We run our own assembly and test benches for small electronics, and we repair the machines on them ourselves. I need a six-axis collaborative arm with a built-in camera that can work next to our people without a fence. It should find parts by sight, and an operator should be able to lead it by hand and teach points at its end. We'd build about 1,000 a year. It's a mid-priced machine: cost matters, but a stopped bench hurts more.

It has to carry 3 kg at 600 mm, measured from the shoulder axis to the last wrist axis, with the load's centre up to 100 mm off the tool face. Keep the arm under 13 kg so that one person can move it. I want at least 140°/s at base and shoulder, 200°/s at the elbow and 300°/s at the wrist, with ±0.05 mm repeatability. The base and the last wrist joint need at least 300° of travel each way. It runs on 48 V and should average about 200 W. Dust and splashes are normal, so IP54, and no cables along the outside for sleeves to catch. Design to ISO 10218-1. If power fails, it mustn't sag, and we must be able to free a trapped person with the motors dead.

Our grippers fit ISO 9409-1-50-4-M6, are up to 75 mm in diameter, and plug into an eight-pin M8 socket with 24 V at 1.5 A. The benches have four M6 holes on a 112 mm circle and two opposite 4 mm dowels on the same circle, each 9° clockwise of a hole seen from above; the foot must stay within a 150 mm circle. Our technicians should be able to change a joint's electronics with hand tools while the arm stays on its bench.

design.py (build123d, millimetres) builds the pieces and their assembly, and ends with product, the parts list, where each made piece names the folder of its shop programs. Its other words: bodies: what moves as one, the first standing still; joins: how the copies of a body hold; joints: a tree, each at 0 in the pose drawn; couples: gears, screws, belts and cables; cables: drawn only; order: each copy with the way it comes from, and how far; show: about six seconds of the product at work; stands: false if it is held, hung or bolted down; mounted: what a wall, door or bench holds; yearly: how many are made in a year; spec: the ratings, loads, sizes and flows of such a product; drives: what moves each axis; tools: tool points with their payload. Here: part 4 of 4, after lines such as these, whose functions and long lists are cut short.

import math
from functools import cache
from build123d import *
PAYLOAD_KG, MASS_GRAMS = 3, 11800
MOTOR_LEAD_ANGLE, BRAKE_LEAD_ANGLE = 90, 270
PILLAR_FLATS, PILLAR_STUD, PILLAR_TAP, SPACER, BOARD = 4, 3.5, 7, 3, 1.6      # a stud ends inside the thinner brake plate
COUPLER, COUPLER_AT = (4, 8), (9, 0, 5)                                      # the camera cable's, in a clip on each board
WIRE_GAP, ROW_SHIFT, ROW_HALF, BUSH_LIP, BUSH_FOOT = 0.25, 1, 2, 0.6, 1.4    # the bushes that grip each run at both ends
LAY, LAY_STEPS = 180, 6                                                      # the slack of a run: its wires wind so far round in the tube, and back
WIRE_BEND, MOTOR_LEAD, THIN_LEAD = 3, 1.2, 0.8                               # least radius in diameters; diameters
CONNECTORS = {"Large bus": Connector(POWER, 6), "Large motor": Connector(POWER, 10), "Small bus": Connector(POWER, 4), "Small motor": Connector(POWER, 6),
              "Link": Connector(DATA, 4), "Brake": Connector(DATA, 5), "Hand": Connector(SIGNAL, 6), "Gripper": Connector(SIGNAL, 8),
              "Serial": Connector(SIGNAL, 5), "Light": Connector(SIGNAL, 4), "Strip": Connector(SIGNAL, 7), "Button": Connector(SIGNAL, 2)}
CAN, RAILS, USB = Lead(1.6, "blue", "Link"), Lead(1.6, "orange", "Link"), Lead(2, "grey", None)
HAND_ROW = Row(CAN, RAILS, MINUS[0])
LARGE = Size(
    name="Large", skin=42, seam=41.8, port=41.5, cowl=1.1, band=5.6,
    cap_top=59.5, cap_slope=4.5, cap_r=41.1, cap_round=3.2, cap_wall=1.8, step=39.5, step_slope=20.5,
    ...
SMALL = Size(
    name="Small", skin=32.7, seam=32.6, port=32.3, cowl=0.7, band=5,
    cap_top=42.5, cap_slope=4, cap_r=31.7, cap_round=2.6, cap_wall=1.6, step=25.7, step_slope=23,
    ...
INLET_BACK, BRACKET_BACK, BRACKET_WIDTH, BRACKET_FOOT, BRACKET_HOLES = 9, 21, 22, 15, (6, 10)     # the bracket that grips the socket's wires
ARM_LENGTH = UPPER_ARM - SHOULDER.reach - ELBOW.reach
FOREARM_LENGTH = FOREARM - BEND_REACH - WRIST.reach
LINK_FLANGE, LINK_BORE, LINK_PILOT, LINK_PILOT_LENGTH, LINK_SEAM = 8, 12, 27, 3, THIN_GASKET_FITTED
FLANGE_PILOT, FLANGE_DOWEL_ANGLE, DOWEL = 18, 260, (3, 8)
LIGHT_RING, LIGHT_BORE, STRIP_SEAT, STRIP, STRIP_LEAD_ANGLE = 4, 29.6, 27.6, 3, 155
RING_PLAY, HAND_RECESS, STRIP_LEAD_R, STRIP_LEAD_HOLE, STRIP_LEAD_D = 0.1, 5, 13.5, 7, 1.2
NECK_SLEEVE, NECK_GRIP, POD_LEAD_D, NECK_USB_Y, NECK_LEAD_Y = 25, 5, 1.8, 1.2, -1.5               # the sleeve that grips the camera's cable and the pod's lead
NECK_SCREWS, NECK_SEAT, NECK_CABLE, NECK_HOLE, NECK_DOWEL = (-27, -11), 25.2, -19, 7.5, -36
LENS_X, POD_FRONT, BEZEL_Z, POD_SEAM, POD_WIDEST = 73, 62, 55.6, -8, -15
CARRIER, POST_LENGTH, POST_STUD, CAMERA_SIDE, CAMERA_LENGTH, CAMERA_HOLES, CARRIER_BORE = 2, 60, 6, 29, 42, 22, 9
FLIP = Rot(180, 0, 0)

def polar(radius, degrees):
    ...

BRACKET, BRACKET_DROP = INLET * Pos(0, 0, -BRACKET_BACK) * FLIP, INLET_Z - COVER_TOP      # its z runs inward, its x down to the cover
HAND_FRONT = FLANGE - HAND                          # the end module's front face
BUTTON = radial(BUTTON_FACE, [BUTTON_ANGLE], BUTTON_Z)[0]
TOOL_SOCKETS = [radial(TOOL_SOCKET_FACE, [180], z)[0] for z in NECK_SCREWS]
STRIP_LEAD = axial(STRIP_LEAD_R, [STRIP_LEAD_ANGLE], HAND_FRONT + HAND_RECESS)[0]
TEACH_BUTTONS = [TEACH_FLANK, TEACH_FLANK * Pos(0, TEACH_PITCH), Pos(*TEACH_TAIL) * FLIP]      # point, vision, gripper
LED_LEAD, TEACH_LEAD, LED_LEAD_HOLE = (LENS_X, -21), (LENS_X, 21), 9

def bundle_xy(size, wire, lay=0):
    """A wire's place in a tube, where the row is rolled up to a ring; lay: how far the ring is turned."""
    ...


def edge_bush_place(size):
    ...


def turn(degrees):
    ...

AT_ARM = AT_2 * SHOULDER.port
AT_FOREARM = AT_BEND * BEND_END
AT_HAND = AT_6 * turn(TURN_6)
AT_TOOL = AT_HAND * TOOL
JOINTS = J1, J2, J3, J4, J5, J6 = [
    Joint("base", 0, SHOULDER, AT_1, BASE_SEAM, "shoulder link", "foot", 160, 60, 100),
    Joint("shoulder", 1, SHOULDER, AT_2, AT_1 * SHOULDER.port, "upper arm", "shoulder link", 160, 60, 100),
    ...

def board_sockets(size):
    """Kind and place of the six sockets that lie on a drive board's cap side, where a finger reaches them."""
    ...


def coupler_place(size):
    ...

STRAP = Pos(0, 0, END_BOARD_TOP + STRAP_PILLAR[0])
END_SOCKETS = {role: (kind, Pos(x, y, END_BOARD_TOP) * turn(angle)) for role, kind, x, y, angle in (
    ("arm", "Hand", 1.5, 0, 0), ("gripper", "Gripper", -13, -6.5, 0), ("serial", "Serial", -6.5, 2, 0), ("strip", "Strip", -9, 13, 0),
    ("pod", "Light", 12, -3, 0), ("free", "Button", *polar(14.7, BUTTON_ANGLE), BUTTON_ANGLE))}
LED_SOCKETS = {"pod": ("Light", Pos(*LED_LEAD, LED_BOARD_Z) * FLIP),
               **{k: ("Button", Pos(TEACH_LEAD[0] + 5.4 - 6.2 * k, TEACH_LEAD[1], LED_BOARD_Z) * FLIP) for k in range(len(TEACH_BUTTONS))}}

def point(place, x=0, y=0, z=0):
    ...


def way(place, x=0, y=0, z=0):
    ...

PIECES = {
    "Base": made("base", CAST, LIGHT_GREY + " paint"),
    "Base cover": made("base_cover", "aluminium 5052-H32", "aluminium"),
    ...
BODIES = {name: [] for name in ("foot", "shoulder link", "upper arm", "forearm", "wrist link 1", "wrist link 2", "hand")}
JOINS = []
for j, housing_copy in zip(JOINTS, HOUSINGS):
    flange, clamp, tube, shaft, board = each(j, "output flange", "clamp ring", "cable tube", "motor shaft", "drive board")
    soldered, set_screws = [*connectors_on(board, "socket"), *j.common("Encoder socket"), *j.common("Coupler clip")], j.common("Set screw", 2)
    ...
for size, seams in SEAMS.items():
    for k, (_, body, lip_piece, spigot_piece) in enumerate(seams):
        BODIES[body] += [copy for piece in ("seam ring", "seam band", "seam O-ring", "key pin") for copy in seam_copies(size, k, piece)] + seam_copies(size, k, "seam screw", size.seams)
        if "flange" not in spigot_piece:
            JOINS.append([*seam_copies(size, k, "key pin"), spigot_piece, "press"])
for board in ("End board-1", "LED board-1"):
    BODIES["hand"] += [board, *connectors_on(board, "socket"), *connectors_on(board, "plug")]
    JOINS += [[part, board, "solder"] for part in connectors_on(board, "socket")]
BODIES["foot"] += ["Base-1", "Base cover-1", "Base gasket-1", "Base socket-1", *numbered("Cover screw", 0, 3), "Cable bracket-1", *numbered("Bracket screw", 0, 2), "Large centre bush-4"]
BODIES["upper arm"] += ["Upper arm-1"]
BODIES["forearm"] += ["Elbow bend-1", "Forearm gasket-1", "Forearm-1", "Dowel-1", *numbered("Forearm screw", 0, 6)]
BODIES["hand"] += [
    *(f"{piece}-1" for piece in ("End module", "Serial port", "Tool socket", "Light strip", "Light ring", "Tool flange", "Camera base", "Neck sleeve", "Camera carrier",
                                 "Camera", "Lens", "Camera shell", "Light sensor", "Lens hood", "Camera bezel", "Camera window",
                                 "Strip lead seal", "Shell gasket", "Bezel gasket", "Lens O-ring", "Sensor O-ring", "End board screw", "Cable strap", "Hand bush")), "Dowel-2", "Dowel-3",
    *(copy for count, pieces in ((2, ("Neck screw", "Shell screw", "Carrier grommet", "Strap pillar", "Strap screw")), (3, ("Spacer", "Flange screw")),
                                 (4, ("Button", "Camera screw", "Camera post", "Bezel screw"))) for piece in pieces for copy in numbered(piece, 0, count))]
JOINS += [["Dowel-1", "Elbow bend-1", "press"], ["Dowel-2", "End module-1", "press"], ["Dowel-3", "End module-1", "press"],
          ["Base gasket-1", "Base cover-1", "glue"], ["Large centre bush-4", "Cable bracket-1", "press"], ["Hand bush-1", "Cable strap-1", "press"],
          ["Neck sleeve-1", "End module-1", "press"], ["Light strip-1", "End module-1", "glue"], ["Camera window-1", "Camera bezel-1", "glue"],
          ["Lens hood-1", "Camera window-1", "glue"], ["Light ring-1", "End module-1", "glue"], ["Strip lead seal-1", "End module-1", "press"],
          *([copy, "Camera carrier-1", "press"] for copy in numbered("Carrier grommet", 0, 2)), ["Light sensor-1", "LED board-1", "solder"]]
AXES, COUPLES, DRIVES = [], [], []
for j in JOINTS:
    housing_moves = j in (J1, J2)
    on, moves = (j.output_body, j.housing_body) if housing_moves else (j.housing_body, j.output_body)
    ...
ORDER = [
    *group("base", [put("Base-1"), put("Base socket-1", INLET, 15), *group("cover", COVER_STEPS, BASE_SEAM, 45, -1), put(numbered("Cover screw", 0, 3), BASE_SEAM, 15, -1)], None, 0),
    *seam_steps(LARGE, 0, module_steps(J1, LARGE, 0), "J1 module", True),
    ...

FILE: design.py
# ---------------------------------------------------------------- cables
# One 48 V supply in the control box feeds three rails through the base socket; the black wires are their common return.
# BUS, fused at 10 A: contactor > red wires > each drive board's three-phase bridge. Each wire of 0.5 mm2 has a 5 A pole of its own.
#   As far as the elbow there are three red and three black: 15 A, for 13.5 A of fuses on the return. Beyond it there are two and two: 10 A.
#   A 6.3 A fuse at each wrist board's inlet keeps that return under 9.8 A; the three wrists draw 5.6 A at their rated torque and speed.
#   Motor: 15 A peak on three poles a phase (large), or 7 A on two (small). Its thermistor shares the brake's plug, whose fifth, empty pole keeps it from the data sockets.
#   A braking shunt on the arm's side of the contactor holds the bus under 54 V.
# SAFE, fused at 1.5 A: safety relay > one core of the orange pair > each board's converter, the only feed of its gate driver and its brake.
#   It gives 24 V for 0.2 s to pull the brake open, then 12 V to hold it (1.8 W large, 1.2 W small). The bus can't feed it back.
# AUX, fused at 2 A, always on: the pair's other core > each board's 3.3 V (controller, monitor, transceiver, encoders), and the end board's 24 V:
#   1.5 A through an electronic fuse, which limits at 1.8 A, to the tool socket (three inputs, three protected outputs) and the serial port; light strip and ring light.
# Stop button, on the stick: the drives brake the arm, then SAFE and BUS open. The brakes close, and AUX keeps the gripper shut and the encoders counting.
#   On each board a second processor compares encoders and currents with the controller's, and can switch the converter off.
#   It also gets the other joints' angles over the CAN pair, and stops the arm before wires twist too far or the hand comes too near the arm.
# Freeing a person: a key on the control box connects a 48 V, 2.3 Ah battery to SAFE and AUX, and names one joint over the CAN pair.
#   The key's sender in the box hangs on AUX, behind the fuse, so it works without the mains.
#   The motors stay dead, and only that joint's brake opens while the hand's free button is held.
# Data: the blue CAN pair runs from board to board. Camera: the grey micro-coaxial USB bundle, with its 5 V 0.9 A, parts at a coupler in a clip on each board.
#   Each clip meets the return only through 4.7 nF and 1 MOhm, so that the shield carries no motor current.
# The end board reads the free button, and by the pod's lead the light sensor and the three teaching buttons. The read heads plug into the drive boards.
#   Its six sockets all differ in their number of poles, so that no lead fits another's; the light strip's plug uses every second pole of seven.
# Each run is a finished, tested lead of loose fine-stranded wires, whose flat plugs pass the tubes edgewise, one by one; the last run's return is a thin pair.
#   Rubber bushes squeeze each wire 15% over 3 mm at both ends of a run: in the boards, in the base's bracket and in the hand's strap.
#   Between them it twists. At 0, the middle of each joint's travel but the elbow's, it winds half a turn and back in the tube, which gives the length that a full turn takes up.
RISING, FALLING = (0, 0, 1), (0, 0, -1)


def via(body, place, at, heading):
    return [body, point(place, *at), way(place, *Vector(heading).normalized())]


def backward(route):
    return [[body, at, [-v for v in heading]] for body, at, heading in route[::-1]]


def plug_back(socket, across=0):
    kind, place = socket
    return place * Pos(0, across, CONNECTORS[kind].mated)


def arch(body, frame, foot, end, diameter):
    """Up from a foot, over a crest, and into the back of a plug."""
    toward = Vector(end.position.X - foot[0], end.position.Y - foot[1]).normalized()
    crest = Vector(foot) + (toward + Vector(RISING)) * WIRE_BEND * diameter
    over = [via(body, frame, crest, toward)] if crest.Z > end.position.Z + 0.1 else []
    return [via(body, frame, foot, RISING), *over, via(body, frame * end, (0, 0, 0), FALLING)]


def board_end(j, side, wire):
    """Where a wire ends on a drive board, on the tube's side or the port's."""
    if wire is USB:
        return coupler_place(j.size) * (FLIP if side == "tube" else Pos(0, 0, COUPLER[1]))
    socket, mates = board_sockets(j.size)[f"{side} {wire.plug}"], [other for other in j.size.wires if other.plug == wire.plug]
    connector = CONNECTORS[socket[0]]
    return plug_back(socket, connector.pole((mates.index(wire) + 0.5) * connector.poles / len(mates) - 0.5))


def through_bush(body, place, at):
    return [via(body, place, (*at, z), RISING) for z in (-BUSH_FOOT, BOARD - 1)]

def from_bush(j, place, at, end, wire):
    """Up through a drive board's bush, and over into a plug."""
    return through_bush(j.housing_body, j.frame * place, at)[:1] + arch(j.housing_body, j.frame, tuple((place * Pos(*at, BOARD - 1)).position), end, wire.d)


def tube_side(j, wire):
    """From the output flange through the tube, half a turn round and back, to the board."""
    size, lay = j.size, []
    length = size.board_z - BUSH_FOOT - size.tube_z
    for share in (k / LAY_STEPS for k in range(LAY_STEPS)):
        x, y = bundle_xy(size, wire, LAY * math.sin(math.pi * share) ** 2)
        winding = math.radians(LAY) * math.pi * math.sin(2 * math.pi * share) / length
        lay.append(via(j.output_body if share < 0.5 else j.housing_body, j.frame, (x, y, size.tube_z + share * length), (-y * winding, x * winding, 1)))
    return [via(j.output_body, j.frame, (*bundle_xy(size, wire), size.mouth_z - 1), RISING), *lay,
            *from_bush(j, Pos(0, 0, size.board_z), bundle_xy(size, wire), board_end(j, "tube", wire), wire)]


def port_side(j, wire):
    """From the board down past the brake plate, to the port's axis."""
    size, y = j.size, j.size.row.y[wire]
    return [*backward(from_bush(j, edge_bush_place(size), (0, y), board_end(j, "port", wire), wire)),
            via(j.housing_body, j.frame, (size.channel_floor + 1.4, y, j.tee.cross + 11), FALLING)]


def into(frame, socket, across=0):
    return via("hand", frame * plug_back(socket, across), (0, 0, 0), FALLING)


def harness(wire):
    """A wire's runs, from the base socket as far as it goes."""
    x, y = bundle_xy(LARGE, wire)
    base = [via("foot", BRACKET, (2 * x, 2 * y, INLET_BACK - BRACKET_BACK), RISING), *through_bush("foot", BRACKET, (x, y))]
    arm = [via("upper arm", AT_ARM, (x, y, z), RISING) for z in (2, ARM_LENGTH - 2)]
    runs = [base + tube_side(J1, wire), port_side(J1, wire) + tube_side(J2, wire), port_side(J2, wire) + arm + backward(port_side(J3, wire))]
    if wire in SMALL.wires:
        forearm = [via("forearm", AT_FOREARM, (x, y, z), RISING) for z in (-LINK_FLANGE - 2, FOREARM_LENGTH + 2)]
        runs += [backward(tube_side(j, wire)) + between + backward(port_side(after, wire)) for j, between, after in ((J3, forearm, J4), (J4, [], J5), (J5, [], J6))]
    if wire is USB:
        neck = [via("hand", AT_HAND, (x, NECK_USB_Y, NECK_CABLE), (1, 0, 0)) for x in (16, 54)]
        runs.append(backward(tube_side(J6, wire)) + neck + [via("hand", AT_TOOL, (LENS_X, 0, POD_SEAM + CARRIER - 7), RISING)])
    elif wire in HAND_ROW.wires:
        strap, pole = through_bush("hand", AT_HAND * STRAP, (0, HAND_ROW.y[wire])), 2 * HAND_ROW.wires.index(wire) + 0.5
        runs.append(backward(strap + tube_side(J6, wire)) + [into(AT_HAND, END_SOCKETS["arm"], CONNECTORS["Hand"].pole(pole))])
    return runs


def cable(diameter, colour, route):
    return {"d": diameter, "finish": colour + " plastic", "through": route}


def rim_lead(j, role, angle, pole, start):
    """A lead of motor, thermistor or brake: up through its notch in the board's rim, and over into its plug."""
    size, socket, frame = j.size, board_sockets(j.size)[role], j.frame * turn(angle)
    across, bend = CONNECTORS[socket[0]].pole(pole), WIRE_BEND * MOTOR_LEAD
    return [*(via(j.housing_body, frame, (r, across, z), heading) for r, z, heading in start),
            via(j.housing_body, frame, (size.rim_plug + bend, across, size.board_top + 1 - bend), RISING), via(j.housing_body, j.frame * plug_back(socket, across), (0, 0, 0), FALLING)]


CABLES = [cable(wire.d, wire.colour, run) for wire in LARGE.wires for run in harness(wire)]
for j in JOINTS:
    size = j.size
    from_winding = [(size.lead_circle, z, RISING) for z in (size.stack_end + size.end_turns, size.brake_z)]
    from_brake = [(size.brake_r, size.brake_z + 2, (1, 0, 0))]
    phases = [colour for colour in ("yellow", "green", "blue") for _ in range(size.leads)]
    CABLES += [cable(MOTOR_LEAD, colour, rim_lead(j, "motor", MOTOR_LEAD_ANGLE, pole, from_winding)) for pole, colour in enumerate(phases)]
    CABLES += [cable(THIN_LEAD, "white", rim_lead(j, "brake", BRAKE_LEAD_ANGLE, pole, start)) for pole, start in {0: from_brake, 1: from_winding, 3: from_winding, 4: from_brake}.items()]


def panel_lead(place, inside, socket, diameter, across=0):
    """From the back of a part in the end module's wall to its upright plug."""
    end, start = plug_back(socket, across), place * Pos(0, across, -inside) * FLIP
    return backward(arch("hand", AT_HAND, tuple(end.position), start, diameter))


def teach_lead(k, across):
    """From a teaching button through the carrier's grommet to the LED board."""
    x, y = TEACH_LEAD[0] + 1.5 - 1.5 * k, TEACH_LEAD[1] - across
    climb = [via("hand", AT_TOOL, (at[0] + across, *at[1:]), RISING) for at in TEACH_CLIMBS[k:k + 1]]
    return [via("hand", AT_TOOL * TEACH_BUTTONS[k], (across, 0, -8), FALLING), *climb,
            *(via("hand", AT_TOOL, (x, y, z), RISING) for z in (POD_SEAM - 1, POD_SEAM + CARRIER + 1)), into(AT_TOOL, LED_SOCKETS[k], across)]


STRIP_PLUG, BUTTON_POLES = plug_back(END_SOCKETS["strip"]), [CONNECTORS["Button"].pole(k) for k in range(2)]
TEACH_CLIMBS = [(75, 19.5, -18.5), (74, 16.5, -31)]      # where the flank buttons' leads turn forward
CABLES += [
    cable(2, "grey", [via("hand", AT_HAND * TOOL_SOCKETS[1], (0, 0, -9), FALLING), into(AT_HAND, END_SOCKETS["gripper"])]),
    cable(1.6, "grey", panel_lead(TOOL_SOCKETS[0], 9, END_SOCKETS["serial"], 1.6)),
    *(cable(THIN_LEAD, "grey", panel_lead(BUTTON, 8, END_SOCKETS["free"], THIN_LEAD, across)) for across in BUTTON_POLES),
    cable(STRIP_LEAD_D, "white", [*(via("hand", AT_HAND * turn(STRIP_LEAD_ANGLE), (r, 0, HAND_FRONT + 1.8), (-1, 0, 0)) for r in (STRIP_SEAT, FLANGE_PILOT - 0.9)),
                                  via("hand", AT_HAND * STRIP_LEAD, (0, 0, 0.4), RISING),
                                  *arch("hand", AT_HAND, (*polar(STRIP_LEAD_R, STRIP_LEAD_ANGLE), STRIP_PLUG.position.Z), STRIP_PLUG, STRIP_LEAD_D)]),
    cable(POD_LEAD_D, "white", [*backward([into(AT_HAND, END_SOCKETS["pod"])]), *(via("hand", AT_HAND, (x, NECK_LEAD_Y, NECK_CABLE), (1, 0, 0)) for x in (21, 52)),
                                via("hand", AT_TOOL, (*LED_LEAD, POD_SEAM - 3), RISING), into(AT_TOOL, LED_SOCKETS["pod"])]),
    *(cable(THIN_LEAD, "grey", teach_lead(k, across)) for k in range(len(TEACH_BUTTONS)) for across in BUTTON_POLES)]

LOOK = {"base": 20, "shoulder": -76, "elbow": 23.5, "wrist 1": 22, "wrist 2": 34.5}
PICK = {"shoulder": -91, "elbow": 13.5, "wrist 1": -3}
product = {
    "name": "Techman TM3S six-axis collaborative arm with camera",
    "yearly": 1000,
    "pieces": PIECES,
    "bodies": BODIES,
    "joins": JOINS,
    "joints": AXES,
    "couples": COUPLES,
    "drives": DRIVES,
    "tools": [{"on": "Tool flange-1", "at": point(AT_TOOL), "payload_kg": PAYLOAD_KG}],
    "cables": CABLES,
    "order": ORDER,
    "show": [{"move": LOOK, "seconds": 1.2}, {"light": True, "seconds": 0.4}, {"move": {**PICK, "wrist 3": -90}, "seconds": 0.7},
             {"move": {**LOOK, "base": 110, "wrist 3": 90}, "seconds": 1.2}, {"move": {**PICK, "wrist 3": 275}, "seconds": 0.9},
             {"move": {j.name: 0 for j in JOINTS}, "seconds": 1.6}],
    "stands": False,
    "mounted": ["Base-1"],
    "spec": {"grams": MASS_GRAMS, "volts": 48, "watts": 200, "ip": 54, "mates": [["Tool flange-1", "PCD 50"], ["Base-1", "PCD 112"]],
             "loads": [{"on": "Tool flange-1", "newtons": round(9.81 * PAYLOAD_KG), "way": [0, 0, -1], "at": point(AT_TOOL)},
                       *({"joint": j.name, "newton_metres": j.peak} for j in JOINTS)]},
}
